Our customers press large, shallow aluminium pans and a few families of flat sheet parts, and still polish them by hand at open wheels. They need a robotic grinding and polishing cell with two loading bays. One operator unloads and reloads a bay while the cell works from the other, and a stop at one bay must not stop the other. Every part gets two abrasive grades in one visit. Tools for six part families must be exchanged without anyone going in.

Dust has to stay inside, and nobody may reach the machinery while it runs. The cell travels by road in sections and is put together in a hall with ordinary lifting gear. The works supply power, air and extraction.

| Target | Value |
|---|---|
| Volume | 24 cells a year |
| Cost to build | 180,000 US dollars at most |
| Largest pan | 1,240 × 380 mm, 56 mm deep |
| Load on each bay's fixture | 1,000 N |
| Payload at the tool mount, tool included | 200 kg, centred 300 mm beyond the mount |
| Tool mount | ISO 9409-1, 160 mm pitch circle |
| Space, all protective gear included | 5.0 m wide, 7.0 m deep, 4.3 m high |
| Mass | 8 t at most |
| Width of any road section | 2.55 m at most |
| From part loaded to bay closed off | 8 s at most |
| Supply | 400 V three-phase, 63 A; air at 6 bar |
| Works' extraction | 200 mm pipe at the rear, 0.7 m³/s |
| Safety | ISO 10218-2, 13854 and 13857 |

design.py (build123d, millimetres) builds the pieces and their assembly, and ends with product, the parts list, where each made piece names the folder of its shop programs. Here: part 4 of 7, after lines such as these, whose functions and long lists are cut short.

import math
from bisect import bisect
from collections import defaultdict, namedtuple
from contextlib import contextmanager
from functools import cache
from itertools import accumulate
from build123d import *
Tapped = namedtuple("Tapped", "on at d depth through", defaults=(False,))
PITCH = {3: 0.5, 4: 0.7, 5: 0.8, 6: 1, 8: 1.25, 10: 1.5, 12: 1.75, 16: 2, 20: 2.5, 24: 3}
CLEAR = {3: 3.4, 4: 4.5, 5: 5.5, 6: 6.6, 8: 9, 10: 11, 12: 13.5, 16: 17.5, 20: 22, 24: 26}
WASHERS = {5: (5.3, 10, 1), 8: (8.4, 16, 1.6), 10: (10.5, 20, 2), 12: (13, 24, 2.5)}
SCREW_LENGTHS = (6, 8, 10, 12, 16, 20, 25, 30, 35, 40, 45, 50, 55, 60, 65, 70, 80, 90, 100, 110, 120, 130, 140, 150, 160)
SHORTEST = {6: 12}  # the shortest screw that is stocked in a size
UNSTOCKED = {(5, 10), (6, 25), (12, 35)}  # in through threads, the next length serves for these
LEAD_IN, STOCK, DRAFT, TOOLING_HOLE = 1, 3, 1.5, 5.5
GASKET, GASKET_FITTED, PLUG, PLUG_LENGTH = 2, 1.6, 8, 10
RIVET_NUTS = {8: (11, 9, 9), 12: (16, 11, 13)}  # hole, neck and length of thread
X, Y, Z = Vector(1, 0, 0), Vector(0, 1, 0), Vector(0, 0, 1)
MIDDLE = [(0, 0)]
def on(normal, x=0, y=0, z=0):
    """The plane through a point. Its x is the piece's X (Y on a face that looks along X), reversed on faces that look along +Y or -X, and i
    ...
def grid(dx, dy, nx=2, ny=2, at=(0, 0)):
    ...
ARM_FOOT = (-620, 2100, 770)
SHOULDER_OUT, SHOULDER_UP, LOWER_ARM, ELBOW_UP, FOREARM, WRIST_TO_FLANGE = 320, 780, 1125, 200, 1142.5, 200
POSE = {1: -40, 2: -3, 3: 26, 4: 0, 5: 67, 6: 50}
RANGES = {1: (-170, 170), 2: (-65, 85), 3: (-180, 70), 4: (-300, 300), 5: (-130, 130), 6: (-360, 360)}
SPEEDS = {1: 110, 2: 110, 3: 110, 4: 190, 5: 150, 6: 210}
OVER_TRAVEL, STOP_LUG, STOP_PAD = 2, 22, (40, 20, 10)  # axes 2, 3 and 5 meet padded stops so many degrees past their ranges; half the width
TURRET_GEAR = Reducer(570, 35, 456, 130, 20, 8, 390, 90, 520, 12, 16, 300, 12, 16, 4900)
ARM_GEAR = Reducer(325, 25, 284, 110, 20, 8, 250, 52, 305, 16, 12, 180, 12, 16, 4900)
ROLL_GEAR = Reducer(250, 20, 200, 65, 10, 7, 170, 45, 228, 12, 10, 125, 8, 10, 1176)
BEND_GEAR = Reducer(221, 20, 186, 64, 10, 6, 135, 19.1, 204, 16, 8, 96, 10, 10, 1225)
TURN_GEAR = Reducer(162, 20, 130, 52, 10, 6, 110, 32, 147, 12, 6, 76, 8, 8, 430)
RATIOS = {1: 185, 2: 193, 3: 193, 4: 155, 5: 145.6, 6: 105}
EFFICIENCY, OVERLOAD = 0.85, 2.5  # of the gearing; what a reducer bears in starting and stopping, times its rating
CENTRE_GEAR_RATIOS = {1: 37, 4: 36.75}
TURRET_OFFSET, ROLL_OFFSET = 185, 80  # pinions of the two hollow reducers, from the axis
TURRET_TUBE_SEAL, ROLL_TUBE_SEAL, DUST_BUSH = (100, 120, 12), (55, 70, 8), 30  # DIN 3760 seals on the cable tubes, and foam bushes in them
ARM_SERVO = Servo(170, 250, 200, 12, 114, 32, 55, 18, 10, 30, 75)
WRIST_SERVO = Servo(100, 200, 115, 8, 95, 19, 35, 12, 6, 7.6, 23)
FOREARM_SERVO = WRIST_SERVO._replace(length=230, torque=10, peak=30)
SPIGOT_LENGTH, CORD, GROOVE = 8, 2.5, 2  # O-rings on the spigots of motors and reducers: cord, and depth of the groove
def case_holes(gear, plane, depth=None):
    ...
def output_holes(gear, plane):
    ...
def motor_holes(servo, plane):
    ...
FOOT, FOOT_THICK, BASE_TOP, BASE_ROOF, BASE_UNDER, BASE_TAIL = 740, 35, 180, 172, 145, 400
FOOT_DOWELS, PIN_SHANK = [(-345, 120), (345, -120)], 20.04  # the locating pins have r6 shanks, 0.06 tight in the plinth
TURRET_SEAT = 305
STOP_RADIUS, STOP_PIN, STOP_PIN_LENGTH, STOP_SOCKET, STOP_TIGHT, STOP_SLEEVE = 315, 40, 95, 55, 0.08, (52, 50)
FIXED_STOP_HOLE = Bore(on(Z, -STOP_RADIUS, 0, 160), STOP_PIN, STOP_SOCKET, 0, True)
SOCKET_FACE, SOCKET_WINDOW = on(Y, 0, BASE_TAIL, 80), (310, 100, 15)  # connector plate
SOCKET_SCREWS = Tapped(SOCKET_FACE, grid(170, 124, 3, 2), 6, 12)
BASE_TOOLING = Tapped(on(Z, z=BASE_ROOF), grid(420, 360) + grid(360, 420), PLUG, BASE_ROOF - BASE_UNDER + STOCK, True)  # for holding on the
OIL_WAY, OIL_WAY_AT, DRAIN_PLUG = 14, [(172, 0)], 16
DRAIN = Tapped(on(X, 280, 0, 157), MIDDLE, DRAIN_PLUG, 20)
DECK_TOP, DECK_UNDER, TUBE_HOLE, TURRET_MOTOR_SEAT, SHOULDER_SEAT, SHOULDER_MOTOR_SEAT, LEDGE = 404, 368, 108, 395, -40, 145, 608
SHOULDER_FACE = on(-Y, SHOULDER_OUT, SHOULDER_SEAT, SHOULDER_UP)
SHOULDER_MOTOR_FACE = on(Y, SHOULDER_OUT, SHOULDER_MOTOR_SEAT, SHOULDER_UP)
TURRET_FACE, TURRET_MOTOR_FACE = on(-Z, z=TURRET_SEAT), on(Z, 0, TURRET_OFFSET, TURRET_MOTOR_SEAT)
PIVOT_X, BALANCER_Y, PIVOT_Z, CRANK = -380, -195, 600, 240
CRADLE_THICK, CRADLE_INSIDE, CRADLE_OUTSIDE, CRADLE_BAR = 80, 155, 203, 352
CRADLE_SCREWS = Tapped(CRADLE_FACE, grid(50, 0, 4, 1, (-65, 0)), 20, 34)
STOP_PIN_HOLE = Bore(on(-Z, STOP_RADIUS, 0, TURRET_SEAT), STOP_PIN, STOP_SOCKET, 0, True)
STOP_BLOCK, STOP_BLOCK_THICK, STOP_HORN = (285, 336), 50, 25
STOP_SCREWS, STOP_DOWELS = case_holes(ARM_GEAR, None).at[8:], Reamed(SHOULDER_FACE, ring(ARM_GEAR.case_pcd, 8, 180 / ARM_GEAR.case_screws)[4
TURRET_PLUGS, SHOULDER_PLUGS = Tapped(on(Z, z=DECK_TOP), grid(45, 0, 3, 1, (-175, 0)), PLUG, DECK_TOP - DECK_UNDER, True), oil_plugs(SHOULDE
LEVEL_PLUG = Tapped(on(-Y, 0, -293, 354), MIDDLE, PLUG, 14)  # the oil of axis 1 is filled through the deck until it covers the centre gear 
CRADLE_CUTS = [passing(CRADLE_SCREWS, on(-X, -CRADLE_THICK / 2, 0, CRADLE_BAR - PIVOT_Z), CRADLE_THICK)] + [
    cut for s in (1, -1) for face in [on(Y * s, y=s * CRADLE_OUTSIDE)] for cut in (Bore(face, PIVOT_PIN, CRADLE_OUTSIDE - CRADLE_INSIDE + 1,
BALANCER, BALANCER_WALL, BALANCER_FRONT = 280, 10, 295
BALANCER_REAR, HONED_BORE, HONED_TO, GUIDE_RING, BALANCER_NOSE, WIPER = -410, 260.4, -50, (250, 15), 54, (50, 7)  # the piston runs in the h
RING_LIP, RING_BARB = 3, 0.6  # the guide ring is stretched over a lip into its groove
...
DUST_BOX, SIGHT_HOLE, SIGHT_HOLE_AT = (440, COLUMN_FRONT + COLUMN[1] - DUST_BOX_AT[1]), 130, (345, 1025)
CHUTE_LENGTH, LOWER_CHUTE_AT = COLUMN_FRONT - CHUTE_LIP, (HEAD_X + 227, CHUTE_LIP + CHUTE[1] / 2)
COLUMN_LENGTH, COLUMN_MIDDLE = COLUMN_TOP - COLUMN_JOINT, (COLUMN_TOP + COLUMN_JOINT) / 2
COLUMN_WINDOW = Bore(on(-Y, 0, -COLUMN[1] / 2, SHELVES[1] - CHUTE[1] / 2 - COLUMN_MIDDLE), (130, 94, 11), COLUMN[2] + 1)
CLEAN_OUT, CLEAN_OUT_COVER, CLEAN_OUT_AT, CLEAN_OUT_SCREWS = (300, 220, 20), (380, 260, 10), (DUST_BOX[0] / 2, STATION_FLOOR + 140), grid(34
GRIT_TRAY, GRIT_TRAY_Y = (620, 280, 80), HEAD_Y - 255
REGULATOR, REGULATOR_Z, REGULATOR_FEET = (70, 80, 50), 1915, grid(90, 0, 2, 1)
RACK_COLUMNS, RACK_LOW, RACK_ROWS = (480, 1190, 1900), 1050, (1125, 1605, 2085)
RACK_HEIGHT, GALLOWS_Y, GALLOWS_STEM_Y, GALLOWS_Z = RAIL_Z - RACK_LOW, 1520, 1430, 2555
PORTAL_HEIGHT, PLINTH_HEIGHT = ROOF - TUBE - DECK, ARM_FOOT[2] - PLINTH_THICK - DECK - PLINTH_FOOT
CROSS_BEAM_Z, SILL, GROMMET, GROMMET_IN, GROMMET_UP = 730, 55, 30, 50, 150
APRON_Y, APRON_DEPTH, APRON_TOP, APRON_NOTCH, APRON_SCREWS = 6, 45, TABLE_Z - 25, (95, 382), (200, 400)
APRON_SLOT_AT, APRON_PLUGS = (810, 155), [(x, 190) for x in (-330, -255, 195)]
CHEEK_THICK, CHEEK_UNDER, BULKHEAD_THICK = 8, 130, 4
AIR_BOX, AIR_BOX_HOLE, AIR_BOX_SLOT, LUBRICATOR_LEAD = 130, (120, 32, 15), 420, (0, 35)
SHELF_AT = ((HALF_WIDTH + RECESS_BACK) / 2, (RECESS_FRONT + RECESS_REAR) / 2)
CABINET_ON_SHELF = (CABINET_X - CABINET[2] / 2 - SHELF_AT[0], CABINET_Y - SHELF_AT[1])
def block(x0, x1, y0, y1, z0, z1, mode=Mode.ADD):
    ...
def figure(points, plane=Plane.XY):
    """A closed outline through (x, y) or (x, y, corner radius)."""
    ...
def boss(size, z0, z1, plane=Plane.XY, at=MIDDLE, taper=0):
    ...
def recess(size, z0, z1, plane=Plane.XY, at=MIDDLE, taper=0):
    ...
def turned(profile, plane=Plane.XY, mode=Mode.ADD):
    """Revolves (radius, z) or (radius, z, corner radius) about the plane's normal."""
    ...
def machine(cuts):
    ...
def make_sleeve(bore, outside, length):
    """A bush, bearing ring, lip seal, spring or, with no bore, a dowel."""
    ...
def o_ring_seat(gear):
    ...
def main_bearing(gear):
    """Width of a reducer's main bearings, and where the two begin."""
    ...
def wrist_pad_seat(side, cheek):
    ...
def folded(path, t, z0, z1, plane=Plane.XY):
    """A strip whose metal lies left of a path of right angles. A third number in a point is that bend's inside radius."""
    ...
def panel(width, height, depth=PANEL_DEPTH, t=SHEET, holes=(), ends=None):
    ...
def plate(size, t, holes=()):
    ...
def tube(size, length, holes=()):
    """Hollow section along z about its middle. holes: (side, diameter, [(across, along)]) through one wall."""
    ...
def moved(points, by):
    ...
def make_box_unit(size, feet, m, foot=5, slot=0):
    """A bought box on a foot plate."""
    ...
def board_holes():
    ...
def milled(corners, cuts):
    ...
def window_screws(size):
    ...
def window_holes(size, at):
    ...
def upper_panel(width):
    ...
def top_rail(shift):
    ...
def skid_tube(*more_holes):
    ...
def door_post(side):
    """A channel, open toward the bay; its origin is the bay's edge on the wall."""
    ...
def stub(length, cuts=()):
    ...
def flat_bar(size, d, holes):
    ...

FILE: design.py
# ================================================================ guards
def make_guard_front_post():
    return tube(GUARD_TUBE, GUARD_POST, [(side, 5, grid(0, UPRIGHT_BEAM, 1, 2, (0, UPRIGHT_BEAM_Z - GUARD_FOOT - GUARD_POST / 2))) for side in (X, -X)])


def make_light_curtain(span):
    with BuildPart() as bar:
        boss((CURTAIN_BAR, CURTAIN_BAR, 5), 14 - span / 2, span / 2 - 14, on(Y, z=CURTAIN_BAR / 2))
        boss((24, span + 24, 4), 0, 4)
        recess((24, span - 40), CURTAIN_BAR - 2, CURTAIN_BAR)
        recess(CLEAR[5], 0, 4, at=grid(0, span, 1, 2))
    return bar.part


def make_hat_hook():
    with BuildPart() as hook:
        folded([(-HOOK_PAD, 0), (0, 0), (0, HOOK_OUT), (HOOK_UP, HOOK_OUT)], HOOK_THICK, -HOOK_WIDTH / 2, HOOK_WIDTH / 2, Plane.YZ)
    return hook.part


def make_hard_hat():
    with BuildPart() as hat:
        turned([(0, 0), (105, 0), (101, 132, 94), (0, 132)])
        extrude(figure([(-108, 0), (108, 0), (104, 139, 97), (-104, 139, 97)], Plane.YZ), 16, both=True)  # crest
        with BuildSketch():
            with Locations((0, -2)):
                Ellipse(116, 148)
        extrude(amount=4)
        turned([(0, 0), (102, 0), (98, 129, 91), (0, 129)], mode=Mode.SUBTRACT)
        recess((HOOK_WIDTH + 4, HAT_EYE, 2), 0, 12, at=[(0, HAT_HANG + 3)])
    return hat.part


# ================================================================ plinth, valve stand and wheel station
def plinth_blank(stock=0):
    with BuildPart() as top:
        boss((PLINTH_TOP, PLINTH_TOP, 30), -PLINTH_THICK, stock)
    return top.part


def plinth_holes(about=(0, 0)):
    return [(CLEAR[d], [p for bar in moved(SOLE_BARS, about) for p in moved(holes, bar)]) for d, holes in ((20, SOLE_HOLES), (SOLE_SCREWS.d, SOLE_SCREWS.at))]


def make_locating_pin(diamond):
    """Its nose is tapered; the diamond pin is relieved along x, toward the round one."""
    with BuildPart() as pin:
        turned([(0, -24), (9, -24), (PIN_SHANK / 2, -22), (PIN_SHANK / 2, -1), (9.98, 0), (9.98, 16), (7, 28), (0, 28)])
        if diamond:
            for s in (-1, 1):
                extrude(figure([(s * 2, -11), (s * 8, 0), (s * 2, 11), (s * 12, 11), (s * 12, -11)], on(Z, z=1)), 28, mode=Mode.SUBTRACT)
    return pin.part


def make_plinth_top():
    with BuildPart() as top:
        add(plinth_blank())
        machine(PLINTH_CUTS)
    return top.part


def make_valve_hood():
    length, half, height = VALVE_HOOD[0], VALVE_HOOD[1] / 2, VALVE_HOOD[2]
    with BuildPart() as hood:
        folded([(half + 30, SHEET), (half, SHEET), (half, height), (-half, height), (-half, SHEET), (-half - 30, SHEET)], SHEET, -length / 2, length / 2, Plane.YZ)
        recess(CLEAR[6], 0, SHEET, at=VALVE_HOOD_FEET)
    return hood.part


def make_dust_box():
    (width, depth), t, front = DUST_BOX, DUST_BOX_WALL, on(-Y)
    with BuildPart() as box:
        folded([(0, 0), (width, 0), (width, depth), (0, depth)], t, STATION_FLOOR, DUST_BOX_TOP)
        recess(SIGHT_HOLE, -t, 0, front, [SIGHT_HOLE_AT])
        recess(CLEAN_OUT, -t, 0, front, [CLEAN_OUT_AT])
        recess(RIVET_NUTS[8][0], -t, 0, front, moved(CLEAN_OUT_SCREWS, CLEAN_OUT_AT))
        recess(DUCT - 6, -t, 0, on(Y, DUCT_X - DUST_BOX_AT[0], depth, DUCT_Z))
    return box.part


def make_sight_plug():
    r = SIGHT_HOLE / 2
    with BuildPart() as plug:
        turned([(0, 0), (r - 5, 0), (r - 5, -14), (r - 2, -14), (r, -8), (r, 0), (r + 4, 0), (r + 3, 3), (0, 3)])
    return plug.part


def make_regulator():
    with BuildPart() as unit:
        add(make_box_unit(REGULATOR, REGULATOR_FEET, 5))
        boss(28, REGULATOR[2], REGULATOR[2] + 22, at=grid(0, 36, 1, 2))
    return unit.part


def make_float_base():
    with BuildPart() as base:
        boss((300, 240, 10), 0, 12)
        boss((200, 280 + 2 * FLOAT), 0, FLOAT_HEIGHT - 6)
        recess((210, 240 + 2 * FLOAT), 12, FLOAT_HEIGHT)
        extrude(figure([(-50, 12), (50, 12), (58, 26), (-58, 26)], Plane.XZ), 120 + FLOAT, both=True)
        recess(CLEAR[10], 0, 12, at=FLOAT_FEET)
    return base.part


def make_float_table():
    with BuildPart() as table:
        boss((200, 240), 14, FLOAT_HEIGHT)
        extrude(figure([(-50.06, 12), (50.06, 12), (58.09, 26.05), (-58.09, 26.05)], Plane.XZ), 130, both=True, mode=Mode.SUBTRACT)
        machine([SPINDLE_FEET])
    return table.part


def make_wheel_motor(rear):
    """Along z from the shaft's shoulder, with its foot toward -y; rear: the side of x on which foot and terminal box lie."""
    feet, r = on(-Y, 0, -SPINDLE_HEIGHT, -SPINDLE_NOSE), SPINDLE_BODY / 2
    with BuildPart() as motor:
        turned([(0, -2), (45, -2), (r - 10, -30), (r - 10, -340), (r, -340), (r, -410, 14), (0, -410)])
        with BuildSketch(Plane.XY.offset(-340)):
            with PolarLocations(r - 7, 17, -35, 250, endpoint=True):
                Rectangle(12, 4)
        extrude(amount=295)
        boss((236, 176, 8), -14, 0, feet, [(rear * (FLOAT_BACK - 2), 0)])
        boss((70, 160), -56, 0, feet)
        boss((90, 80, 8), r - 20, SPINDLE_BOX, on(X * rear, z=-SPINDLE_NOSE))
        recess(12, -14, 0, feet, [(rear * (FLOAT_BACK + y), x) for x, y in SPINDLE_FEET.at])
        recess(35.06, -400, 0)
    return motor.part


def make_wheel_motor_shaft():
    with BuildPart() as shaft:
        turned([(0, -399.9), (17.5, -399.9), (17.5, 0), (SPINDLE_SHAFT / 2, 0), (SPINDLE_SHAFT / 2, 60), (0, 60)])
        block(-4, 4, 0, SPINDLE_SHAFT / 2 + 3, 5, 55)
        machine([SPINDLE_END])
    return shaft.part


def make_wheel_arbor():
    r, bore, end = WHEEL_BORE / 2 - 0.05, SPINDLE_SHAFT / 2 + 0.015, ARBOR_END
    with BuildPart() as arbor:
        turned([(bore, 0), (68, 0), (69, 1), (69, ARBOR_FLANGE), (r, ARBOR_FLANGE), (r, end - 1), (r - 1, end), (bore, end)])
        block(-4, 4, 0, SPINDLE_SHAFT / 2 + 3.3, 0, end, Mode.SUBTRACT)
        machine([DRIVE_PINS, LOCK_PIN])
    return arbor.part


def make_wheel_flange():
    r = WHEEL_BORE / 2 - 0.05
    with BuildPart() as flange:
        turned([(CLEAR[10] / 2, -FLANGE_SPIGOT), (r - 1, -FLANGE_SPIGOT), (r, 1 - FLANGE_SPIGOT), (r, 0), (74, 0), (74, 6), (68, 16), (46, 16), (42, 12), (CLEAR[10] / 2, 12)])
        machine([LOCK_PIN_HOLE])
    return flange.part


def make_abrasive_wheel():
    with BuildPart() as wheel:
        add(make_sleeve(WHEEL_BORE, WHEEL, WHEEL_WIDTH))
        recess(10.5, 0, 20, at=DRIVE_PINS.at)
    return wheel.part


# ================================================================ pieces that are a length of stock, a flat blank or a folded panel
def make_clevis():
    return milled(CLEVIS_BLOCK, CLEVIS_CUTS)


def make_button_cover():
    return plate(BUTTON_COVER, 3, [(CLEAR[4], BUTTON_COVER_HOLES)])


def make_button_gasket():
    return plate(BUTTON_COVER, GASKET, [(CLEAR[4], BUTTON_COVER_HOLES), (BUTTON_SLOT, MIDDLE)])


def make_socket_gasket():
    return plate(SOCKET_PLATE, GASKET, [(CLEAR[6], SOCKET_SCREWS.at), (SOCKET_WINDOW, MIDDLE)])


def make_motor_cap_gasket():
    return plate(TILT, GASKET, [(CLEAR[5], CAP_SCREWS.at), (CAP_ROOM, MIDDLE)])


def make_jaw():
    return milled(JAW_BLOCK, JAW_CUTS)


def make_side_skid():
    return skid_tube()


def make_door_skid():
    return skid_tube((-X, RIVET_NUTS[8][0], [(SKID_TOP / 2 - FOOT_GUIDE_Z, MODULE / 2 - guide + y) for guide in DOOR_FOOT_GUIDES for y, _ in FOOT_GUIDE_HOLES]))


def make_cross_tube():
    return tube(FRAME_TUBE, 2 * INSIDE)


def make_deck_plate():
    return plate((INSIDE, MODULE), DECK_THICK)


def make_plinth_deck():
    return plate((INSIDE, MODULE), DECK_THICK, plinth_holes((ARM_FOOT[0] + INSIDE / 2, ARM_FOOT[1] - MODULE / 2)))


def make_sole_bar():
    with BuildPart() as bar:
        add(flat_bar(SOLE_BAR, CLEAR[20], SOLE_HOLES))
        machine([SOLE_SCREWS])
    return bar.part


def make_corner_post():
    return tube(FRAME_TUBE, STOREY - TUBE - SKID_TOP)


def make_recess_post():
    return tube(FRAME_TUBE, WALL_HEIGHT)


def make_wall_rail():
    return tube(FRAME_TUBE, WALL_SPAN)


def make_door_rail_tube():
    return tube(FRAME_TUBE, WALL_SPAN, [(-Y, DOOR_GUIDE.m, moved(DOOR_GUIDE.fixings, (INSIDE + TUBE / 2 - DOOR_RAIL_X, DOOR_RAIL_Y - MODULE / 2)))])


def make_front_top_rail():
    return top_rail(0)


def make_rear_top_rail():
    return top_rail(WIDE_TUBE[1] / 2)


def make_portal_post():
    middle, hole = DECK + PORTAL_HEIGHT / 2, RIVET_NUTS[8][0]
    return tube(FRAME_TUBE, PORTAL_HEIGHT, [(-Y, hole, [(0, z - middle) for z in PORTAL_HOLES]), (X, 4, moved(RECEIVER_FEET, (0, RECEIVER_Z - middle))),
                                            *[(side, hole, [(0, z - middle) for z in APRON_SCREWS]) for side in (X, -X)]])


def make_cross_beam():
    return tube(BEAM_TUBE, 2 * PORTAL - TUBE, [(Y, 4, [(TUBE / 2 - y, x) for x, y in moved(SWITCH_FEET, DOOR_SWITCH_AT)])])


def apron(side):
    """From the table's stand to the portal post, about the middle of a bay. Its face is on z = 0, with the flanges behind it."""
    inner, outer, low, under, deep, corner = CHEEK_X + CHEEK_THICK / 2, PORTAL - TUBE / 2, DECK + SILL, BED_TOP - BED_THICK - 5, -APRON_DEPTH, 2 * SHEET
    bed, (near, far) = BED[0] / 2 + 5, (EYES[-1][0] + s * APRON_NOTCH[0] / 2 for s in (-1, 1))
    top = APRON_TOP - corner
    face = [(inner + corner, low + corner), (outer - corner, low + corner), (outer - corner, APRON_TOP), (far, APRON_TOP, 8), (far, APRON_NOTCH[1], 20), (near, APRON_NOTCH[1], 20),
            (near, top), (bed, top), (bed, under), (inner + corner, under)]
    with BuildPart() as sheet:
        extrude(figure([(side * x, *rest) for x, *rest in face]), -SHEET)
        for path, high in (([(outer, deep), (outer, 0), (outer - 20, 0)], APRON_TOP), ([(inner + 20, 0), (inner, 0), (inner, deep)], under)):
            folded([(side * x, z) for x, z in path][::side], SHEET, -high, -low - corner, Plane.XZ)
        for path, ends in (([(APRON_TOP, -PANEL_DEPTH), (APRON_TOP, 0), (top - 20, 0)], (bed, near)), ([(low + 20, 0), (low, 0), (low, -PANEL_DEPTH)], (inner + corner, outer - corner))):
            folded(path, SHEET, *sorted(side * x for x in ends), Plane.YZ)
        recess(AIR_BOX_HOLE, -SHEET, 0, at=[(side * APRON_SLOT_AT[0], APRON_SLOT_AT[1])])
        recess(PLUG_HOLE, -SHEET, 0, at=[p for p in APRON_PLUGS if p[0] * side > 0])
        recess(CLEAR[8], -outer, outer, on(X, z=APRON_Y - TUBE / 2), [(z, 0) for z in APRON_SCREWS])
    return sheet.part


def make_apron():
    return apron(-1)


def make_right_apron():
    return apron(1)


def make_header_panel():
    return panel(2 * PORTAL - TUBE, ROOF - TUBE - DOOR_POST_HEIGHT)


def make_centre_strip():
    return panel(2 * (BAY - PORTAL) - TUBE, PORTAL_HEIGHT)


def make_wall_panel():
    return panel(WALL_SPAN / 2, WALL_HEIGHT)


def make_band_panel():
    return panel(WALL_SPAN, BAND_HEIGHT)


def make_right_band_panel():
    return panel(WALL_SPAN, BAND_HEIGHT, holes=[(GROMMET, [(GROMMET_IN - WALL_SPAN / 2, GROMMET_UP)])])


def make_left_band_panel():
    return panel(WALL_SPAN, BAND_HEIGHT, holes=[(GROMMET, [(WALL_SPAN / 2 - GROMMET_IN, GROMMET_UP)])])


def make_air_box():
    return panel(HATCH[0] - 60, HATCH[1] - 60, AIR_BOX, holes=[(CLEAR[5], AIR_UNIT_FEET), (AIR_BOX_HOLE, [(0, -AIR_BOX_SLOT)])])


def make_window_panel():
    return panel(LEAF, WALL_HEIGHT, PANEL_DEPTH - 5, holes=window_holes(WINDOW, WALL_WINDOW))  # the service door passes 12 behind it


def make_niche_panel():
    return panel(NICHE_WIDTH, RAIL_Z - NICHE_TOP, holes=window_holes(WINDOW, NICHE_WINDOW))


def make_niche():
    return panel(NICHE_WIDTH, NICHE_TOP - SKID_TOP, NICHE_DEPTH, holes=[(CLEAR[5], LUBRICATOR_FEET), (18, [LUBRICATOR_LEAD])])


def make_door_header():
    return panel(WALL_SPAN - 2 * LEAF, RAIL_Z - SERVICE_OPENING)


def make_door_jamb():
    return panel(JAMB, SERVICE_OPENING - SKID_TOP)


def make_door_stop():
    half = DOOR_BUFFER / 2
    return plate([(-half, -DOOR_STOP_REACH), (half, -DOOR_STOP_REACH), (half, half, 5), (-half, half, 5)], DOOR_STOP_THICK, [(DOOR_BUFFER_STUD.d, MIDDLE)])


def make_door_buffer():
    with BuildPart() as buffer:
        boss(DOOR_BUFFER, 0, DOOR_BUFFER)
        boss(DOOR_BUFFER_STUD.d, -DOOR_BUFFER_STUD.depth, 0)
    return buffer.part


def make_door_foot_guide():
    return plate([(-FOOT_GUIDE / 2, -20, 4), (FOOT_GUIDE / 2, -20, 4), (FOOT_GUIDE / 2, 85, 15), (-FOOT_GUIDE / 2, 85, 15)], FOOT_GUIDE_THICK, [(CLEAR[8], FOOT_GUIDE_HOLES)])


def make_foot_guide_spacer():
    return plate((FOOT_GUIDE, 40, 4), FOOT_SPACER / 2, [(CLEAR[8], FOOT_GUIDE_HOLES)])


def make_lock_plate():
    return plate(LOCK_PLATE, LOCK_PLATE_THICK, [(5, moved(LOCK_FEET, (LOCK_OFFSET, 0)))])


def make_window_frame():
    return plate((*WINDOW, 4), SHEET, window_holes(WINDOW, (0, 0)))


def make_small_window_frame():
    return plate((*SMALL_WINDOW, 4), SHEET, window_holes(SMALL_WINDOW, (0, 0)))


def pane(size):
    return plate((*(v + 2 * PANE_LAP for v in size), 4), PANE, [(PANE_HOLE, window_screws(size))])


def make_window_pane():
    return pane(WINDOW)


def make_small_window_pane():
    return pane(SMALL_WINDOW)


def make_rear_panel():
    return panel(REAR_PANEL, RAIL_Z - DECK)


def make_duct_panel():
    return panel(REAR_PANEL, RAIL_Z - DECK, holes=[(DUCT + 1, [(-2 * REAR_PANEL - DUCT_X, DUCT_Z - (RAIL_Z + DECK) / 2)])])


def make_rear_band_panel():
    return panel(INSIDE, BAND_HEIGHT)


def make_recess_back():
    return panel(DEPTH - PANEL_DEPTH - RECESS_FRONT, RAIL_Z - DECK, holes=[(RECESS_SLOT, [RECESS_SLOT_AT])])

def make_recess_side():
    return panel(INSIDE - RECESS_BACK + PANEL_DEPTH, RAIL_Z - DECK)


def make_recess_roof():
    return plate((INSIDE - RECESS_BACK + PANEL_DEPTH, RECESS_REAR - RECESS_FRONT + PANEL_DEPTH), SHEET)


def make_shelf():
    return panel(HALF_WIDTH - RECESS_BACK, RECESS_REAR - RECESS_FRONT, 70, 3, [(CLEAR[8], moved(CABINET_FEET, CABINET_ON_SHELF)), ((300, 300, 20), [CABINET_ON_SHELF, (0, CONTROLLER_Y - SHELF_AT[1])])])


def make_controller_stand():
    return panel(CONTROLLER[2] + 20, CONTROLLER[0] + 20, 150, 3, [(CLEAR[8], CABINET_FEET), ((240, 300, 20), MIDDLE)], CONTROLLER_STAND)


def make_module_tie():
    return plate(TIE, TIE_THICK, [(CLEAR[16], [TIE_BOLT]), (8, [EARTH_SCREW])])


def make_upper_post():
    return tube(WIDE_TUBE, UPPER_HEIGHT)


def make_lantern_post():
    return tube(WIDE_TUBE, LANTERN_TOP - STOREY)


def make_eave_rail():
    return tube(FRAME_TUBE, MODULE - TUBE)


def make_roof_tube():
    return tube(FRAME_TUBE, 2 * (INSIDE - TUBE), [(-Y, 4, [(0, x) for x in LAMP_FEET])])


def make_upper_front_panel():
    return upper_panel(MODULE - 2 * WIDE_TUBE[1])


def make_upper_rear_panel():
    return upper_panel(MODULE - WIDE_TUBE[1])


def make_upper_back_panel():
    return panel(INSIDE, UPPER_HEIGHT, TUBE)


def make_roof_sheet():
    return plate((HALF_WIDTH, MODULE - LANTERN_DEPTH), SHEET)


def make_lantern_side():
    return panel(LANTERN_DEPTH - WIDE_TUBE[1], LANTERN_TOP - ROOF, TUBE)


def make_upper_rib():
    return tube(UPPER_RIB, UPPER_HEIGHT - 12)


def make_tread_cover():
    return panel(*TREAD, 22, TREAD_THICK, [(CLEAR[6], TREAD_POSTS)])


def make_tread_post():
    with BuildPart() as post:
        boss(TREAD_BAR, 0, TREAD_POST.on.origin.Z)
        machine([TREAD_POST])
    return post.part


def make_left_door_post():
    return door_post(-1)


def make_right_door_post():
    return door_post(1)


def make_bearing_pad():
    return plate(DOOR_BEARING, BEARING_PAD, [(40, MIDDLE), (10, DOOR_BEARING_HOLES)])


def make_roller_disc():
    return plate(ROLLER - 2 * ROLLER_WALL - 0.4, ROLLER_DISC, [(STUB + 0.3, MIDDLE)])


def make_idle_stub():
    return stub(IDLE_STUB)


def make_drive_stub():
    return stub(DRIVE_STUB, KEYWAY)


def make_bottom_bar():
    return tube(BOTTOM_BAR, BAR_LENGTH, [(X, CLEAR[BAR_SLIDER_SCREW.d], grid(0, BAR_LENGTH - BAR_PLUG[0], 1, 2))])


def make_bar_slider():
    return milled(BAR_SLIDER_BLOCK, [*BAR_SLIDER_CUTS, BAR_SLIDER_SCREW])


def make_runner():
    return flat_bar(RUNNER, CLEAR[6], [p for at in grid(0, CARRIAGES[1] - CARRIAGES[0], 1, 2) for p in moved(TABLE_GUIDE.holes, at)])


def make_nest():
    return milled(NEST_BLOCK, [*NEST_CUTS, NEST_LEAD_IN])


def make_rest_block():
    return flat_bar(REST, CLEAR[8], REST_HOLES)


def make_guard_rear_post():
    return tube(GUARD_TUBE, GUARD_POST)


def make_guard_top_rail():
    return tube(LIGHT_TUBE, GUARD_SPAN + LIGHT_TUBE[0])


def make_guard_rail():
    return tube(LIGHT_TUBE, GUARD_SPAN - LIGHT_TUBE[0])


def make_guard_cap():
    return plate((*LIGHT_TUBE[:2], 6), SHEET)


def make_kick_plate():
    return panel(GUARD_SPAN - LIGHT_TUBE[0], GUARD_WAIST - GUARD_SILL - LIGHT_TUBE[0], 20)


def make_guard_foot():
    return plate((190, 80, 10), GUARD_FOOT, [(CLEAR[12], grid(70, 0, 3, 1))])


def make_guard_gusset():
    return plate([(0, 0), (26, 0), (26, 10), (5, 110), (0, 110)], 6)


def make_curtain_carrier():
    return plate((40, GUARD_SPAN + 36, 4), CARRIER, [(5, grid(0, LEVEL_BEAM, 1, 2))])


def make_button_box_plate():
    return plate((70, 340, 6), BUTTON_PLATE, [(5, BUTTON_BOX_FEET)])


def make_plinth_foot():
    return plate((PLINTH + 240, PLINTH + 60, 20), PLINTH_FOOT, [((PLINTH - 120, PLINTH - 120, 40), MIDDLE), *plinth_holes()])


def make_plinth_wall():
    return plate((PLINTH - PLINTH_WALL, PLINTH_HEIGHT), PLINTH_WALL, [(200, MIDDLE)])


def make_valve_stand_foot():
    return plate((90, 90, 8), STATION_FOOT)


def make_valve_stand_leg():
    return tube(FRAME_TUBE, VALVE_LEG)


def make_valve_shelf():
    return plate((VALVE_HOOD[0] + 10, VALVE_HOOD[1] + 70, 10), VALVE_SHELF, [(6, VALVE_HOOD_FEET), (5, AIR_UNIT_FEET), ((200, 60, 20), [(0, 125)])])


def make_valve_hood_end():
    return plate([(-VALVE_HOOD[1] / 2, 0), (VALVE_HOOD[1] / 2, 0), (VALVE_HOOD[1] / 2, VALVE_HOOD[2], 4), (-VALVE_HOOD[1] / 2, VALVE_HOOD[2], 4)], SHEET)


def station_anchors(about=(0, 0)):
    return CLEAR[20], [(x + along, y) for x, y in moved(STATION_BARS, about) for _, along in SOLE_HOLES[::3]]


def make_station_foot():
    return plate(STATION, STATION_FOOT, [station_anchors()])


def make_station_deck():
    return plate((INSIDE, MODULE), DECK_THICK, [station_anchors((STATION_AT[0] + INSIDE / 2, STATION_AT[1] - 1.5 * MODULE))])


def column_blank():
    return tube(COLUMN, COLUMN_LENGTH, [(-Y, 5, moved(REGULATOR_FEET, (0, REGULATOR_Z - COLUMN_MIDDLE)))])


def make_station_column():
    with BuildPart() as column:
        add(column_blank())
        machine([COLUMN_WINDOW])
    return column.part


def make_column_cap():
    return plate((*(side - 2 * COLUMN[2] - 0.4 for side in COLUMN[:2]), 4), DUST_BOX_WALL)


def make_grit_chute():
    return tube(CHUTE, CHUTE_LENGTH)


def make_clean_out_cover():
    return plate(CLEAN_OUT_COVER, DUST_BOX_WALL, [(CLEAR[8], CLEAN_OUT_SCREWS)])


def make_clean_out_gasket():
    return plate(CLEAN_OUT_COVER, GASKET, [(CLEAR[8], CLEAN_OUT_SCREWS), (CLEAN_OUT, MIDDLE)])


def make_grit_tray():
    return panel(*GRIT_TRAY)


def make_dust_box_lid():
    mouth = tuple(chute - corner - size / 2 for chute, corner, size in zip(LOWER_CHUTE_AT, DUST_BOX_AT, DUST_BOX))
    return plate(DUST_BOX, DUST_BOX_WALL, [((CHUTE[0] - 2 * CHUTE[2], CHUTE[1] - 2 * CHUTE[2], 3), [mouth])])


def make_dust_box_side():
    return plate((DUST_BOX[1] - COLUMN[1], DUST_BOX_TOP - STATION_FLOOR), DUST_BOX_WALL)


def make_spark_shield():
    return panel(DUST_BOX[0], SPARK_SHIELD)


def make_head_shelf():
    left, back = COLUMN_AT[0] - COLUMN[0] / 2 - HEAD_X, COLUMN_FRONT - HEAD_Y - FLOAT_BACK
    return plate([(left, -150, 6), (150, -150, 6), (150, back, 6), (left, back, 6)], HEAD_SHELF, [(10, FLOAT_FEET)])


def make_shelf_gusset():
    return plate([(0, 0), (-300, 0), (-300, -15), (0, -130)], 10)


def make_extraction_duct():
    return make_sleeve(DUCT - 4, DUCT, DEPTH + 80 - DUST_BOX_AT[1] - DUST_BOX[1])


def make_rack_upright():
    top, pitch = RACK_ROWS[-1] + RACK_HOLES[0][1] + (RACK_EYE - PEG) / 2 - RACK_LOW - TUBE - RACK_HEIGHT / 2, (RACK_ROWS[1] - RACK_ROWS[0]) / 4
    return tube(LIGHT_TUBE, RACK_HEIGHT, [(X, RIVET_NUTS[8][0], [(0, top - k * pitch) for k in range(9)])])


def make_gallows_stem():
    return tube(LIGHT_TUBE, GALLOWS_Z - RAIL_Z)


# ================================================================ assembly plan: every copy with its place, body, fastening and way in
PLACES, BODIES = defaultdict(list), defaultdict(list, cell=[])
JOINS, JOINTS, COUPLES, DRIVES, STOPS, LOOPS, SPRINGS, MOUNTED, STEPS = [], [], [], [], [], [], [], [], [[]]
ORIGIN, FLIP = Location(), Rot(0, 180, 0)

BASE = Pos(*ARM_FOOT)
TURRET = BASE * Rot(0, 0, POSE[1])
LOWER = TURRET * Pos(SHOULDER_OUT, 0, SHOULDER_UP) * Rot(0, POSE[2], 0)
UPPER = LOWER * Pos(0, 0, LOWER_ARM) * Rot(0, POSE[3], 0)
WRIST = UPPER * Pos(FOREARM, 0, ELBOW_UP) * Rot(POSE[4], 0, 0)
HAND = WRIST * Rot(0, POSE[5], 0)
TOOL = HAND * on(X, WRIST_TO_FLANGE).location * Rot(0, 0, POSE[6])
GRIPPER = TOOL * Pos(0, 0, TOOL_ADAPTER + SENSOR + HOSE_ARM + SPACER + CHANGER_MASTER + CHANGER_TOOL)
SADDLE, CONNECTORS = UPPER * SADDLE_SCREWS.on.location, BASE * SOCKET_FACE.offset(GASKET_FITTED).location


def at(normal, x=0, y=0, z=0):
    return on(normal, x, y, z).location


def up(z):
    return Pos(0, 0, z)


def point(frame, *xyz):
    return [round(v, 4) for v in (frame * Pos(*xyz)).position]


def way(frame, direction=Z):
    return (frame * Pos(direction)).position - frame.position


def numbers(vector):
    return [round(v, 8) for v in vector]


def place(piece, where, body="cell"):
    PLACES[piece].append(where)
    BODIES[body].append(name := f"{piece}-{len(PLACES[piece])}")
    return name


def nearest(piece, where):
    return f"{piece}-{1 + min(range(len(PLACES[piece])), key=lambda k: (PLACES[piece][k].position - where.position).length)}"


def step(names, side, travel, then=None, **how):
    moves = {} if how else {"from": numbers(side), "travel": travel} if then is None else {"path": [numbers(side * travel), numbers(then)]}
    STEPS[-1].append({"put": names, **moves, **how})


def put(piece, where, side=None, travel=100, body="cell", **joins):
    """One copy, which comes from its own +z unless a side is given. joins: weld=copy, press=[copies] and so on."""
    step([name := place(piece, where, body)], way(where) if side is None else side, travel)
    JOINS.extend([name, other, kind] for kind, others in joins.items() for other in ([others] if isinstance(others, str) else others))
    return name


def unit(parts, side, travel, then=None):
    """The parts of one bought unit, as (piece, place, body), go in together."""
    step(names := [place(*part) for part in parts], side, travel, then)
    return names


@contextmanager
def aside(name, side, travel, then=None, **how):
    STEPS.append([])
    yield
    group = {"group": name, "steps": STEPS.pop()}
    STEPS[-1].append(group)
    step(["@" + name], side, travel, then, **how)


def screw(frame, tapped, grip, body="cell", kind="Cap screw", clear=2, then=None, fan=0):
    """Screws through grip into a tapped pattern: right through a wall, or as long as a blind thread takes. then, or fan (outward, one by one): the way round what stands over them."""
    if tapped.through:
        length = min(n for n in SCREW_LENGTHS if (tapped.d, n) not in UNSTOCKED and n >= max(SHORTEST.get(tapped.d, 1.25 * tapped.d), grip + min(tapped.depth, max(1.2 * tapped.d, tapped.depth - 4))))
    else:
        length = max(n for n in SCREW_LENGTHS if n <= grip + tapped.depth - 1.5 * PITCH[tapped.d])
    face = frame * tapped.on.location
    for spots in [[spot] for spot in tapped.at] if fan else [tapped.at]:
        names = [place(f"{kind} M{tapped.d}x{length}", face * Pos(x, y, grip), body) for x, y in spots]
        step(names, way(face), length + clear, way(face, Vector(*spots[0]).normalized()) * fan if fan else then)


def through(holes, d, thickness, plane=Plane.XY):
    return Tapped(plane, holes, d, thickness, True)


def screw_on_washers(frame, tapped, grip, body="cell", **how):
    face = frame * tapped.on.location
    step([place(f"Washer M{tapped.d}", face * Pos(x, y, grip), body) for x, y in tapped.at], way(face), 50)
    screw(frame, tapped, grip + WASHERS[tapped.d][2], body, **how)


def rivet_thread(holes, d):
    _, neck, thread = RIVET_NUTS[d]
    return through(holes, d, thread, Plane.XY.offset(-neck))


def set_rivet_nuts(face, holes, d, host):
    step(nuts := [place(f"Rivet nut M{d}", face * Pos(x, y)) for x, y in holes], way(face), 40)
    JOINS.extend([nut, host, "crimp"] for nut in nuts)


def screw_to_rivet_nuts(face, holes, d, grip, **how):
    screw(face, rivet_thread(holes, d), grip + RIVET_NUTS[d][1], **how)


def fit_plugs(frame, tapped, body="cell", length=PLUG_LENGTH):
    """Set screws in thread sealant, just under the face."""
    face = frame * tapped.on.location
    step([place(f"Set screw M{tapped.d}x{length}", face * Pos(x, y, -1), body) for x, y in tapped.at], way(face), 2 * length)


def fit_cover(piece, gasket, frame, tapped, thickness, body="cell"):
    put(gasket, face := frame * tapped.on.location, body=body)
    put(piece, face * up(GASKET_FITTED), body=body)
    screw(frame, tapped, thickness + GASKET_FITTED, body)


def fit_stop_pin(mouth, host, body="cell"):
    pin = put("Stop pin", mouth, body=body, press=host)
    put("Stop sleeve", mouth * up(STOP_PIN_LENGTH - STOP_SLEEVE[1]), body=body, press=pin)


def joint(name, kind, fixed, moves, frame, axis=Z, **more):
    JOINTS.append({"name": name, "type": kind, "on": fixed, "moves": moves, "at": point(frame, 0, 0, 0), "axis": numbers(way(frame, axis)), **more})


def drive(name, by, rated, peak, speed, brake=False):
    DRIVES.append({"joint": name, "by": by, "rated": rated, "peak": peak, "speed": speed, "brake": brake})


def couple(follows, driver, ratio, between):
    COUPLES.append({"follows": follows, "drive": driver, "ratio": ratio, "between": between, "unit": True})


LINKS = ("cell", "turning frame", "lower arm", "arm housing", "forearm", "tilt housing", "tool")
GEARS = {1: ("Turret", TURRET_GEAR), 2: ("Arm", ARM_GEAR), 3: ("Arm", ARM_GEAR), 4: ("Roll", ROLL_GEAR), 5: ("Bend", BEND_GEAR), 6: ("Turn", TURN_GEAR)}
SERVOS = dict.fromkeys((1, 2, 3), ("Arm servo", ARM_SERVO)) | dict.fromkeys((4, 5), ("Forearm servo", FOREARM_SERVO)) | {6: ("Wrist servo", WRIST_SERVO)}


def reducer_parts(axis, seat):
    name, gear = GEARS[axis]
    case, carrier = LINKS[axis - 1:axis + 1][::-1 if axis in (1, 3) else 1]
    return [(f"{name} reducer case", seat, case), (f"{name} reducer carrier", seat * Rot(0, 0, POSE[axis] * (-1 if axis == 2 else 1)), carrier),
            *[(f"{name} main bearing", seat * up(z), case) for z in main_bearing(gear)[1]], (f"{name} lip seal", seat * up(gear.length - gear.gap - 7), case),
            (f"{name} reducer O-ring", seat * up(o_ring_seat(gear)), case)]


def fit_servo(axis, flange, body, gear=None):
    """A servo motor, with its keyed input gear if it has one. The axis is rated by the weaker of motor and reducer."""
    (name, servo), rotor, borne = SERVOS[axis], f"rotor {axis}", GEARS[axis][1].rated
    gain = EFFICIENCY * RATIOS[axis] * (1 if gear else PULLEY_TEETH[1] / PULLEY_TEETH[0])
    parts = unit([(f"{name} housing", flange, body), (f"{name} rotor", flange, rotor), *[(f"{name} {part}", flange, body) for part in ("stator", "brake", "resolver")],
                  *[(f"{name} O-ring", flange * up(SPIGOT_LENGTH / 2), body)] * bool(gear)], -way(flange), 300)
    joint(rotor, "hinge", body, rotor, flange)
    drive(f"axis {axis}", parts[:2], int(min(borne, gain * servo.torque)), int(min(OVERLOAD * borne, gain * servo.peak)), SPEEDS[axis], True)
    return put(gear, flange, travel=60, body=rotor, press=parts[1]) if gear else parts[1]


def mount_arm_servo(axis, link, face, body, gear, turn=0):
    fit_plugs(link, (TURRET_PLUGS, SHOULDER_PLUGS, ELBOW_PLUGS)[axis - 1], body)
    with aside(f"motor {axis}", way(link * face.location), 380):
        pinion = fit_servo(axis, link * face.location * Rot(0, 0, turn) * FLIP, body, gear)
    screw(link, motor_holes(ARM_SERVO, face), ARM_SERVO.flange, body)
    return pinion


def build_arm_foot():
    body, seat = LINKS[1], TURRET * TURRET_FACE.location
    frame = put("Turning frame", TURRET, body=body)
    put("Turret tube seal", TURRET * up(DECK_UNDER + LEAD_IN), -Z, body=body, press=frame)
    fit_plugs(TURRET, LEVEL_PLUG, body)
    parts = unit([*reducer_parts(1, seat), ("Turret centre gear", seat, "centre gear 1")], -Z, 150)
    screw(TURRET, case_holes(TURRET_GEAR, TURRET_FACE), TURRET_GEAR.thick, body)
    put("Turret dust bush", BASE * up(BASE_TOP), -Z, press=parts[1])
    fit_stop_pin(TURRET * STOP_PIN_HOLE.on.location, frame, body)
    with aside("base", -Z, 100):
        base = put("Arm base", BASE)
        fit_plugs(BASE, BASE_TOOLING)
        fit_plugs(BASE, DRAIN, length=DRAIN_PLUG)
        fit_stop_pin(BASE * FIXED_STOP_HOLE.on.location, base)
    output = TURRET_SEAT - TURRET_GEAR.length
    screw(BASE, output_holes(TURRET_GEAR, on(-Z, z=output)), output - BASE_UNDER)
    joint("centre gear 1", "hinge", LINKS[0], "centre gear 1", seat * up(-30))
    couple("centre gear 1", "axis 1", -CENTRE_GEAR_RATIOS[1], [parts[-1], parts[0]])
    couple("rotor 1", "centre gear 1", -RATIOS[1] / CENTRE_GEAR_RATIOS[1], [mount_arm_servo(1, TURRET, TURRET_MOTOR_FACE, body, "Turret pinion", 90), parts[-1]])
    put("Socket gasket", BASE * SOCKET_FACE.location)
    with aside("connector plate", Y, 60):
        put("Socket plate", face := CONNECTORS)
        fit_cover("Button cover", "Button gasket", face * Pos(*BRAKE_BOARD_AT, SOCKET_PLATE_THICK), through(BUTTON_COVER_HOLES, 4, SOCKET_PLATE_THICK), 3)
        for spot in SOCKETS:
            put("Harness socket", face * Pos(*spot, SOCKET_PLATE_THICK), travel=30)
            screw(face * Pos(*spot, SOCKET_PLATE_THICK), through(SOCKET_FIXING, 4, SOCKET_PLATE_THICK), 4)
        step([place("Standoff", face * Pos(x, y) * FLIP) for x, y in board_holes()], -Y, 10)
        for board, spot in (("Brake release board", BRAKE_BOARD_AT), ("Measuring board", MEASURING_BOARD_AT)):
            posts = face * Pos(*spot) * FLIP * up(BOARD_STANDOFF)
            put(board, posts * up(BOARD_THICK) * FLIP if spot == BRAKE_BOARD_AT else posts, -Y, 30)
            screw(posts, Tapped(Plane.XY, BOARD_HOLES, 3, 7), BOARD_THICK)
    screw(BASE, SOCKET_SCREWS, SOCKET_PLATE_THICK + GASKET_FITTED)


def build_balancer():
    body, pivot = LINKS[1], TURRET * Pos(PIVOT_X, BALANCER_Y, PIVOT_Z)
    pin = (pivot.inverse() * LOWER * EAR.location).position
    barrel = pivot * Rot(0, math.degrees(math.atan2(pin.X, pin.Z)), 0)
    eye, back = barrel * up(pin.length), -way(barrel)
    rod = eye * up(-CLEVIS_LENGTH - ROD_LENGTH)
    put("Cradle", pivot, way(pivot, -X), body=body)
    screw(TURRET, CRADLE_SCREWS, CRADLE_THICK, body)
    with aside("balancer", back, 700):
        shell = put("Balancer tube", barrel, body="balancer")
        head = put("Balancer head", barrel * up(BALANCER_FRONT), body="balancer", weld=shell)
        sides = [barrel * at(Y * s, y=s * (BALANCER / 2 - BALANCER_WALL)) for s in (1, -1)]
        for side, holder in [(side, put("Balancer boss", side, body="balancer", weld=shell)) for side in sides]:
            put("Pivot bush", side * up(2), body="balancer", press=holder)
        put("Rod bush", barrel * up(BALANCER_FRONT - 5), body="balancer", press=head)
        put("Rod wiper", barrel * up(BALANCER_FRONT + BALANCER_NOSE - WIPER[1]), body="balancer", press=head)
        for name, (coil, _), seat in (("Outer", OUTER_SPRING, 0), ("Inner", INNER_SPRING, SPRING_STEP)):
            SPRINGS.append({"copy": put(f"{name} balancer spring", rod * up(seat), back, ROD_LENGTH, "balancer"),
                            "from": ["balancer", point(rod, coil / 2, 0, SPRING_FITTED - seat)], "to": ["balancer rod", point(rod, coil / 2, 0, seat)]})
        with aside("piston", back, ROD_LENGTH + 70):
            put("Balancer rod", rod, body="balancer rod")
            piston = put("Balancer piston", rod, back, body="balancer rod")
            put("Piston guide ring", rod * up(-GUIDE_RING[1] - RING_LIP), travel=ROD_LENGTH + 20, body="balancer rod", snap=piston)
            screw(rod, ROD_ENDS[0], PISTON_THICK, "balancer rod")
            put("Spring guide", rod * up(SPRING_STEP), travel=ROD_LENGTH, body="balancer rod")
            screw(rod * up(SPRING_STEP), SPRING_GUIDE_SCREWS, PISTON_HOLES.depth, "balancer rod")
        put("Balancer lid", lid := barrel * REAR_CAP_SCREWS.on.location, body="balancer")
        screw(barrel, REAR_CAP_SCREWS, BALANCER_LID, "balancer")
        for piece, out in (("Nut M16", 0), ("Bolt M16x70", JACK_OUT)):
            step([place(piece, lid * Pos(x, y, BALANCER_LID + out), "balancer") for x, y in JACKS], back, 80)
        put("Clevis", eye, body="balancer rod")
        screw(rod, ROD_ENDS[1], CLEVIS_LENGTH - CLEVIS_THROAT, "balancer rod")
    for holes in CRADLE_CUTS[2::2]:
        put("Cradle pin", pivot * holes.on.location, body=body)
        screw(pivot, holes, 8, body)
    put("Clevis pin", eye * CLEVIS_SCREWS.on.location, body="balancer rod")
    screw(eye, CLEVIS_SCREWS, 8, "balancer rod")
    joint("balancer swing", "hinge", body, "balancer", pivot, Y, range=[-22, 20])
    joint("balancer stroke", "slide", "balancer", "balancer rod", barrel * up(BALANCER_FRONT), range=[-2, 262])
    LOOPS.append({"between": ["balancer rod", "lower arm"], "at": point(eye, 0, 0, 0), "axis": numbers(way(eye, Y))})

def build_wrist():
    fork, tilt, left, right = LINKS[4], LINKS[5], way(WRIST, Y), way(WRIST, -Y)
    housing = put("Wrist housing", WRIST, body=fork)
    for side, cheek in grid(2, 2):
        put("Stop pad", WRIST * wrist_pad_seat(side, cheek).location, body=fork, glue=housing)
    put("Tilt housing", HAND, way(WRIST, X), 260, tilt)
    seat = WRIST * at(Y, y=-TILT_SEAT - BEND_GEAR.length)
    parts = unit([*reducer_parts(5, seat), ("Bend input shaft", seat, "input 5")], right, 120)
    screw(WRIST, BEND_SCREWS, BEND_GEAR.thick, fork)
    screw(HAND, output_holes(BEND_GEAR, on(-Y, y=-TILT_SEAT)), BEND_GEAR.length - 1, tilt)
    outer, _ = unit([(f"Cheek bearing {name} ring", WRIST * at(Y, y=CHEEK_BEARING_AT), body) for name, body in (("outer", fork), ("inner", tilt))], left, 80)
    JOINS.append([outer, housing, "press"])
    put("Trunnion", HAND * TRUNNION_SCREWS.on.location, body=tilt)
    screw(HAND, TRUNNION_SCREWS, CHEEK_BEARING_AT + CHEEK_BEARING[2] - TILT_SEAT + 6, tilt)
    flange = WRIST * MOTOR_PLATE_SCREWS.on.location * Rot(0, 0, 90)
    with aside("motor 5", right, 270):
        rotor = fit_servo(5, flange, fork)
        put("Motor plate", flange, body=fork)
        screw(flange * FLIP, through(motor_holes(WRIST_SERVO, None).at, WRIST_SERVO.m, SPIGOT_LENGTH), WRIST_SERVO.flange, fork)
    screw(WRIST, MOTOR_PLATE_SCREWS, SPIGOT_LENGTH, fork)
    small = put("Motor pulley", flange * up(PULLEY_AT - MOTOR_PLATE_SEAT), body="rotor 5", press=rotor)
    large = put("Reducer pulley", WRIST * at(-Y, y=-PULLEY_AT), body="input 5", press=parts[-1])
    step([belt := place("Wrist belt", WRIST * at(-Y, y=-PULLEY_AT - 2), fork)], None, 0, in_place="threaded")  # slipped on slack, and tensioned by sliding the motor
    joint("input 5", "hinge", fork, "input 5", seat)
    couple("input 5", "axis 5", RATIOS[5], [parts[-1], parts[1]])
    COUPLES.append({"follows": "rotor 5", "drive": "input 5", "between": [small, large], "belt": belt})
    adapter = HAND * at(X, TILT_FRONT)
    with aside("motor 6", way(adapter), 260):
        pinion = fit_servo(6, adapter * Rot(0, 0, -90), tilt, "Turn input gear")
        put("Motor adapter", adapter, body=tilt)
        for holes in TURN_PLUGS:
            fit_plugs(adapter, holes, tilt)
        screw(adapter, motor_holes(WRIST_SERVO, on(-Z)), WRIST_SERVO.flange, tilt)
    parts = unit(reducer_parts(6, adapter * up(ADAPTER_THICK)), way(adapter), 80)
    screw(adapter, case_holes(TURN_GEAR, Plane.XY, 14), ADAPTER_THICK + TURN_GEAR.thick, tilt)
    couple("rotor 6", "axis 6", RATIOS[6], [pinion, parts[1]])
    disc = put("Tool flange", TOOL * up(-FLANGE_THICK), body="tool")
    screw(TOOL * up(-FLANGE_THICK), output_holes(TURN_GEAR, Plane.XY), FLANGE_THICK - 17, "tool")
    put("Dowel 12x40", TOOL * Pos(*TOOL_DOWEL[0], -16), body="tool", press=disc)
    fit_cover("Motor cap", "Motor cap gasket", HAND, CAP_SCREWS, COVER_FLANGE, tilt)
    for holes in COVER_SCREWS:
        fit_cover("Wrist cover", "Wrist gasket", WRIST, holes, COVER_FLANGE, fork)


def build_upper_arm(housing):
    body, nose, forward = LINKS[3], UPPER * HOUSING_NOSE.location, way(UPPER, X)
    seat = nose * up(GEAR_CASE_THICK)
    for spot in GEAR_CASE_DOWELS:
        put("Dowel 10x30", nose * Pos(*spot, -15), body=body, press=housing)
    with aside("motor 4", forward, 270):
        pinion = fit_servo(4, nose * Pos(0, ROLL_OFFSET) * Rot(0, 0, -90), body, "Roll pinion")
        case = put("Gear case", nose, body=body)
        put("Roll tube seal", nose * up(GEAR_CASE_WEB - ROLL_TUBE_SEAL[2]), body=body, press=case)
        for holes in (GEAR_CASE_TOOLING, *ROLL_PLUGS):
            fit_plugs(nose, holes, body)
        screw(nose, motor_holes(WRIST_SERVO, ROLL_MOTOR_FACE), WRIST_SERVO.flange, body)
    screw(UPPER, GEAR_CASE_SCREWS, GEAR_CASE_THICK - 14, body)
    with aside("forearm and wrist", forward, 100):
        build_wrist()
        put("Forearm", root := WRIST * at(X, WRIST_REAR - TUBE_LENGTH), -forward, body=LINKS[4])
        screw(WRIST, WRIST_SCREWS, TUBE_FLANGE_THICK, LINKS[4], fan=100)
        parts = unit(reducer_parts(4, seat), -forward, 100)
        screw(root, output_holes(ROLL_GEAR, on(-Z)), ROLL_GEAR.length - 1, LINKS[4])
        put("Roll dust bush", nose, -forward, body=LINKS[4], press=parts[1])
        wheel = put("Roll centre gear", seat, -forward, body="centre gear 4")
    screw(seat, case_holes(ROLL_GEAR, Plane.XY, 23), ROLL_GEAR.thick, body, clear=10, fan=120)
    joint("centre gear 4", "hinge", LINKS[4], "centre gear 4", seat * up(-18))
    couple("centre gear 4", "axis 4", CENTRE_GEAR_RATIOS[4] - 1, [wheel, parts[1]])
    couple("rotor 4", "centre gear 4", -RATIOS[4] / (CENTRE_GEAR_RATIOS[4] - 1), [pinion, wheel])
    put("Housing cover", UPPER * HOUSING_BACK.location, body=body)
    screw(UPPER, BACK_COVER_SCREWS, 3, body)
    put("Harness bush", UPPER * HOUSING_CABLE_HOLE.offset(85).location, body=body, press=housing)
    with aside("hose saddle", way(SADDLE), 100):
        put("Hose saddle", SADDLE, body=body)
        for spot in HARNESS_CLAMPS:
            put("Harness clamp", SADDLE * Pos(*spot), -way(SADDLE), body=body)
            screw(SADDLE * Pos(*spot), HARNESS_CLAMP_SCREWS, SADDLE_THICK, body)
    screw(UPPER, SADDLE_SCREWS, SADDLE_THICK, body)
    for piece, spot, feet in (("Hose retractor", RETRACTOR_AT, RETRACTOR_FEET), ("Junction box", JUNCTION_AT, JUNCTION_FEET)):
        put(piece, SADDLE * Pos(*spot, SADDLE_THICK), body=body)
        screw(SADDLE * Pos(*spot, SADDLE_THICK), through(feet, 6, SADDLE_THICK), 6, body)


def hose_clamp_place(angle):
    return TOOL * up(HOSE_ARM) * Rot(0, 0, angle) * Pos(HOSE_RADIUS, 0)


def build_gripper_frame(frame, body):
    name = put("Gripper plate", frame, body=body)
    put("Changer tool side", frame * up(-CHANGER_TOOL), -way(frame), body=body)
    screw_on_washers(frame, Tapped(Plane.XY, CHANGER_HOLES, 10, 24), GRIPPER_THICK, body)
    put("Valve box", spot := frame * Pos(*VALVE_BOX_AT) * FLIP, body=body)
    screw(spot, through(VALVE_BOX_FEET, 6, 12), 5, body)
    return name


def build_gripper():
    put("Hose arm", TOOL, body="tool")  # on the arm's side of the sensor, so that the pull of the hose isn't measured
    put("Tool adapter", adapter := TOOL * up(HOSE_ARM), body="tool")
    screw_on_washers(TOOL * up(-FLANGE_THICK), TOOL_SCREWS, HOSE_ARM + TOOL_ADAPTER - TOOL_ADAPTER_CUTS[0].depth, "tool")
    put("Force sensor", adapter * up(TOOL_ADAPTER), body="tool")
    screw(adapter, SENSOR_SCREWS, 44, "tool")
    put("Tool spacer", face := adapter * up(TOOL_ADAPTER + SENSOR), body="tool")
    put("Changer master", face * up(SPACER) * Rot(0, 0, 180), body="tool")
    screw(face, Tapped(Plane.XY, CHANGER_HOLES, 10, 24), SPACER + CHANGER_MASTER - 12, "tool")
    for angle in HOSE_CLAMPS:
        put("Hose clamp", hose_clamp_place(angle), travel=20, body="tool")
        screw(hose_clamp_place(angle), through(HOSE_CLAMP_FEET, 6, HOSE_ARM), 8, "tool")
    with aside("gripper", way(TOOL), 80):
        build_gripper_frame(GRIPPER, "tool")
        for k, (x, y) in enumerate(CLAMPS, 1):
            clamp, finger = GRIPPER * Pos(x, y, GRIPPER_THICK) * Rot(0, 0, 0 if y > 0 else 180), f"finger {k}"
            parts = unit([("Clamp cylinder", clamp, "tool"), ("Clamp slide", clamp, finger)], way(clamp), 40)
            screw(clamp, CLAMP_SCREWS, GRIPPER_THICK, "tool")
            put("Finger", nose := clamp * FINGER_SCREWS.on.location, body=finger)
            screw(clamp, FINGER_SCREWS, FINGER_THICK, finger)
            put("Jaw", nose * Pos(0, JAW_DROP) * FLIP, body=finger)
            screw(nose * Pos(0, JAW_DROP - 8), through(JAW_HOLES, 6, 16), FINGER_THICK, finger)
            joint(finger, "slide", "tool", finger, clamp * up(CLAMP_SIDE / 2), -Y, range=[0, CLAMP_STROKE])
            drive(finger, parts, 360, 360, 100)
            STOPS.extend({"joint": finger, "at": end, "between": parts[::-1]} for end in (0, CLAMP_STROKE))


def fit_stop_block():
    body, holes, face = LINKS[1], case_holes(ARM_GEAR, SHOULDER_FACE), TURRET * SHOULDER_FACE.location
    screw(TURRET, holes._replace(at=[p for p in holes.at if p not in STOP_SCREWS]), ARM_GEAR.thick, body)
    stop = put("Stop block", face * up(ARM_GEAR.thick), body=body)
    screw(TURRET, holes._replace(at=STOP_SCREWS), ARM_GEAR.thick + STOP_BLOCK_THICK, body)
    for spot in STOP_DOWELS.at:
        put("Dowel 12x80", face * Pos(*spot, -STOP_DOWELS.depth), body=body, press=["Turning frame-1", stop])


def fit_lower_arm():
    body = LINKS[2]
    arm = put("Lower arm", LOWER, way(LOWER, -Y), body=body)
    put("Ear bush", LOWER * EAR.location * up(-22), body=body, press=arm)
    put("Harness bush", LOWER * LOWER_CABLE_HOLE.offset(12).location, body=body, press=arm)
    for s in (-1, 1):
        for spot in (SHOULDER_PAD, (ELBOW_PAD[0], LOWER_ARM - ELBOW_PAD[1])):
            put("Arm stop pad", LOWER * at(X * s, s * STOP_LUG, *spot), travel=20, body=body, glue=arm)


def build_arm():
    for axis, frame, about in ((1, TURRET * up(TURRET_SEAT - 50), Z), (2, LOWER * Pos(0, SHOULDER_SEAT - 40), Y), (3, UPPER * Pos(0, ELBOW_SEAT - 40), Y),
                               (4, UPPER * Pos(ROLL_SEAT + 25, 0, ELBOW_UP), X), (5, WRIST, Y), (6, TOOL * up(-60), Z)):
        joint(f"axis {axis}", "hinge", LINKS[axis - 1], LINKS[axis], frame, about, range=[end - POSE[axis] for end in RANGES[axis]])
    build_arm_foot()
    for axis, link, face, motor, gear, turn in ((2, TURRET, SHOULDER_FACE, SHOULDER_MOTOR_FACE, "Shoulder input gear", -90), (3, UPPER, ELBOW_FACE, ELBOW_MOTOR_FACE, "Elbow input gear", 0)):
        body, hub = LINKS[axis - 1], (LOW_HUB, TOP_HUB)[axis - 2]
        if axis == 2:
            parts = unit(reducer_parts(2, link * face.location), way(link, -Y), 150)
            fit_stop_block()
            fit_lower_arm()
        else:
            body = LINKS[3]
            with aside("elbow", way(LOWER, Y), 150):
                housing = put("Arm housing", UPPER, body=body)
                parts = unit(reducer_parts(3, link * face.location), way(link, -Y), 150)
                screw(link, case_holes(ARM_GEAR, face), ARM_GEAR.thick, body)
        screw(LOWER, output_holes(ARM_GEAR, on(-Y, *hub.origin)), HUB_WEB, "lower arm")
        couple(f"rotor {axis}", f"axis {axis}", RATIOS[axis] * (-1) ** (axis + 1), [mount_arm_servo(axis, link, motor, body, gear, turn), parts[1]])
    put("Hub cover", LOWER * HUB_COVER_SCREWS.on.location, body="lower arm")
    screw(LOWER, HUB_COVER_SCREWS, 3, "lower arm")
    put("Arm buffer", LOWER * BUFFER_SCREW.on.location, body="lower arm")
    screw(LOWER, BUFFER_SCREW, 9, "lower arm")
    build_balancer()
    build_upper_arm(housing)
    build_gripper()


def wall(side, y0, y1, z0, z1, x=HALF_WIDTH):
    """The middle of a field of a side wall."""
    return at(X * side, side * x, (y0 + y1) / 2, (z0 + z1) / 2)


def skid_piece(side, module):
    return "Door skid" if (side, module) == (1, 0) else "Side skid"


def tie_place(side, module, z):
    return at(Y * (2 * module - 1), side * (INSIDE - TIE[0] / 2), MODULE, z)
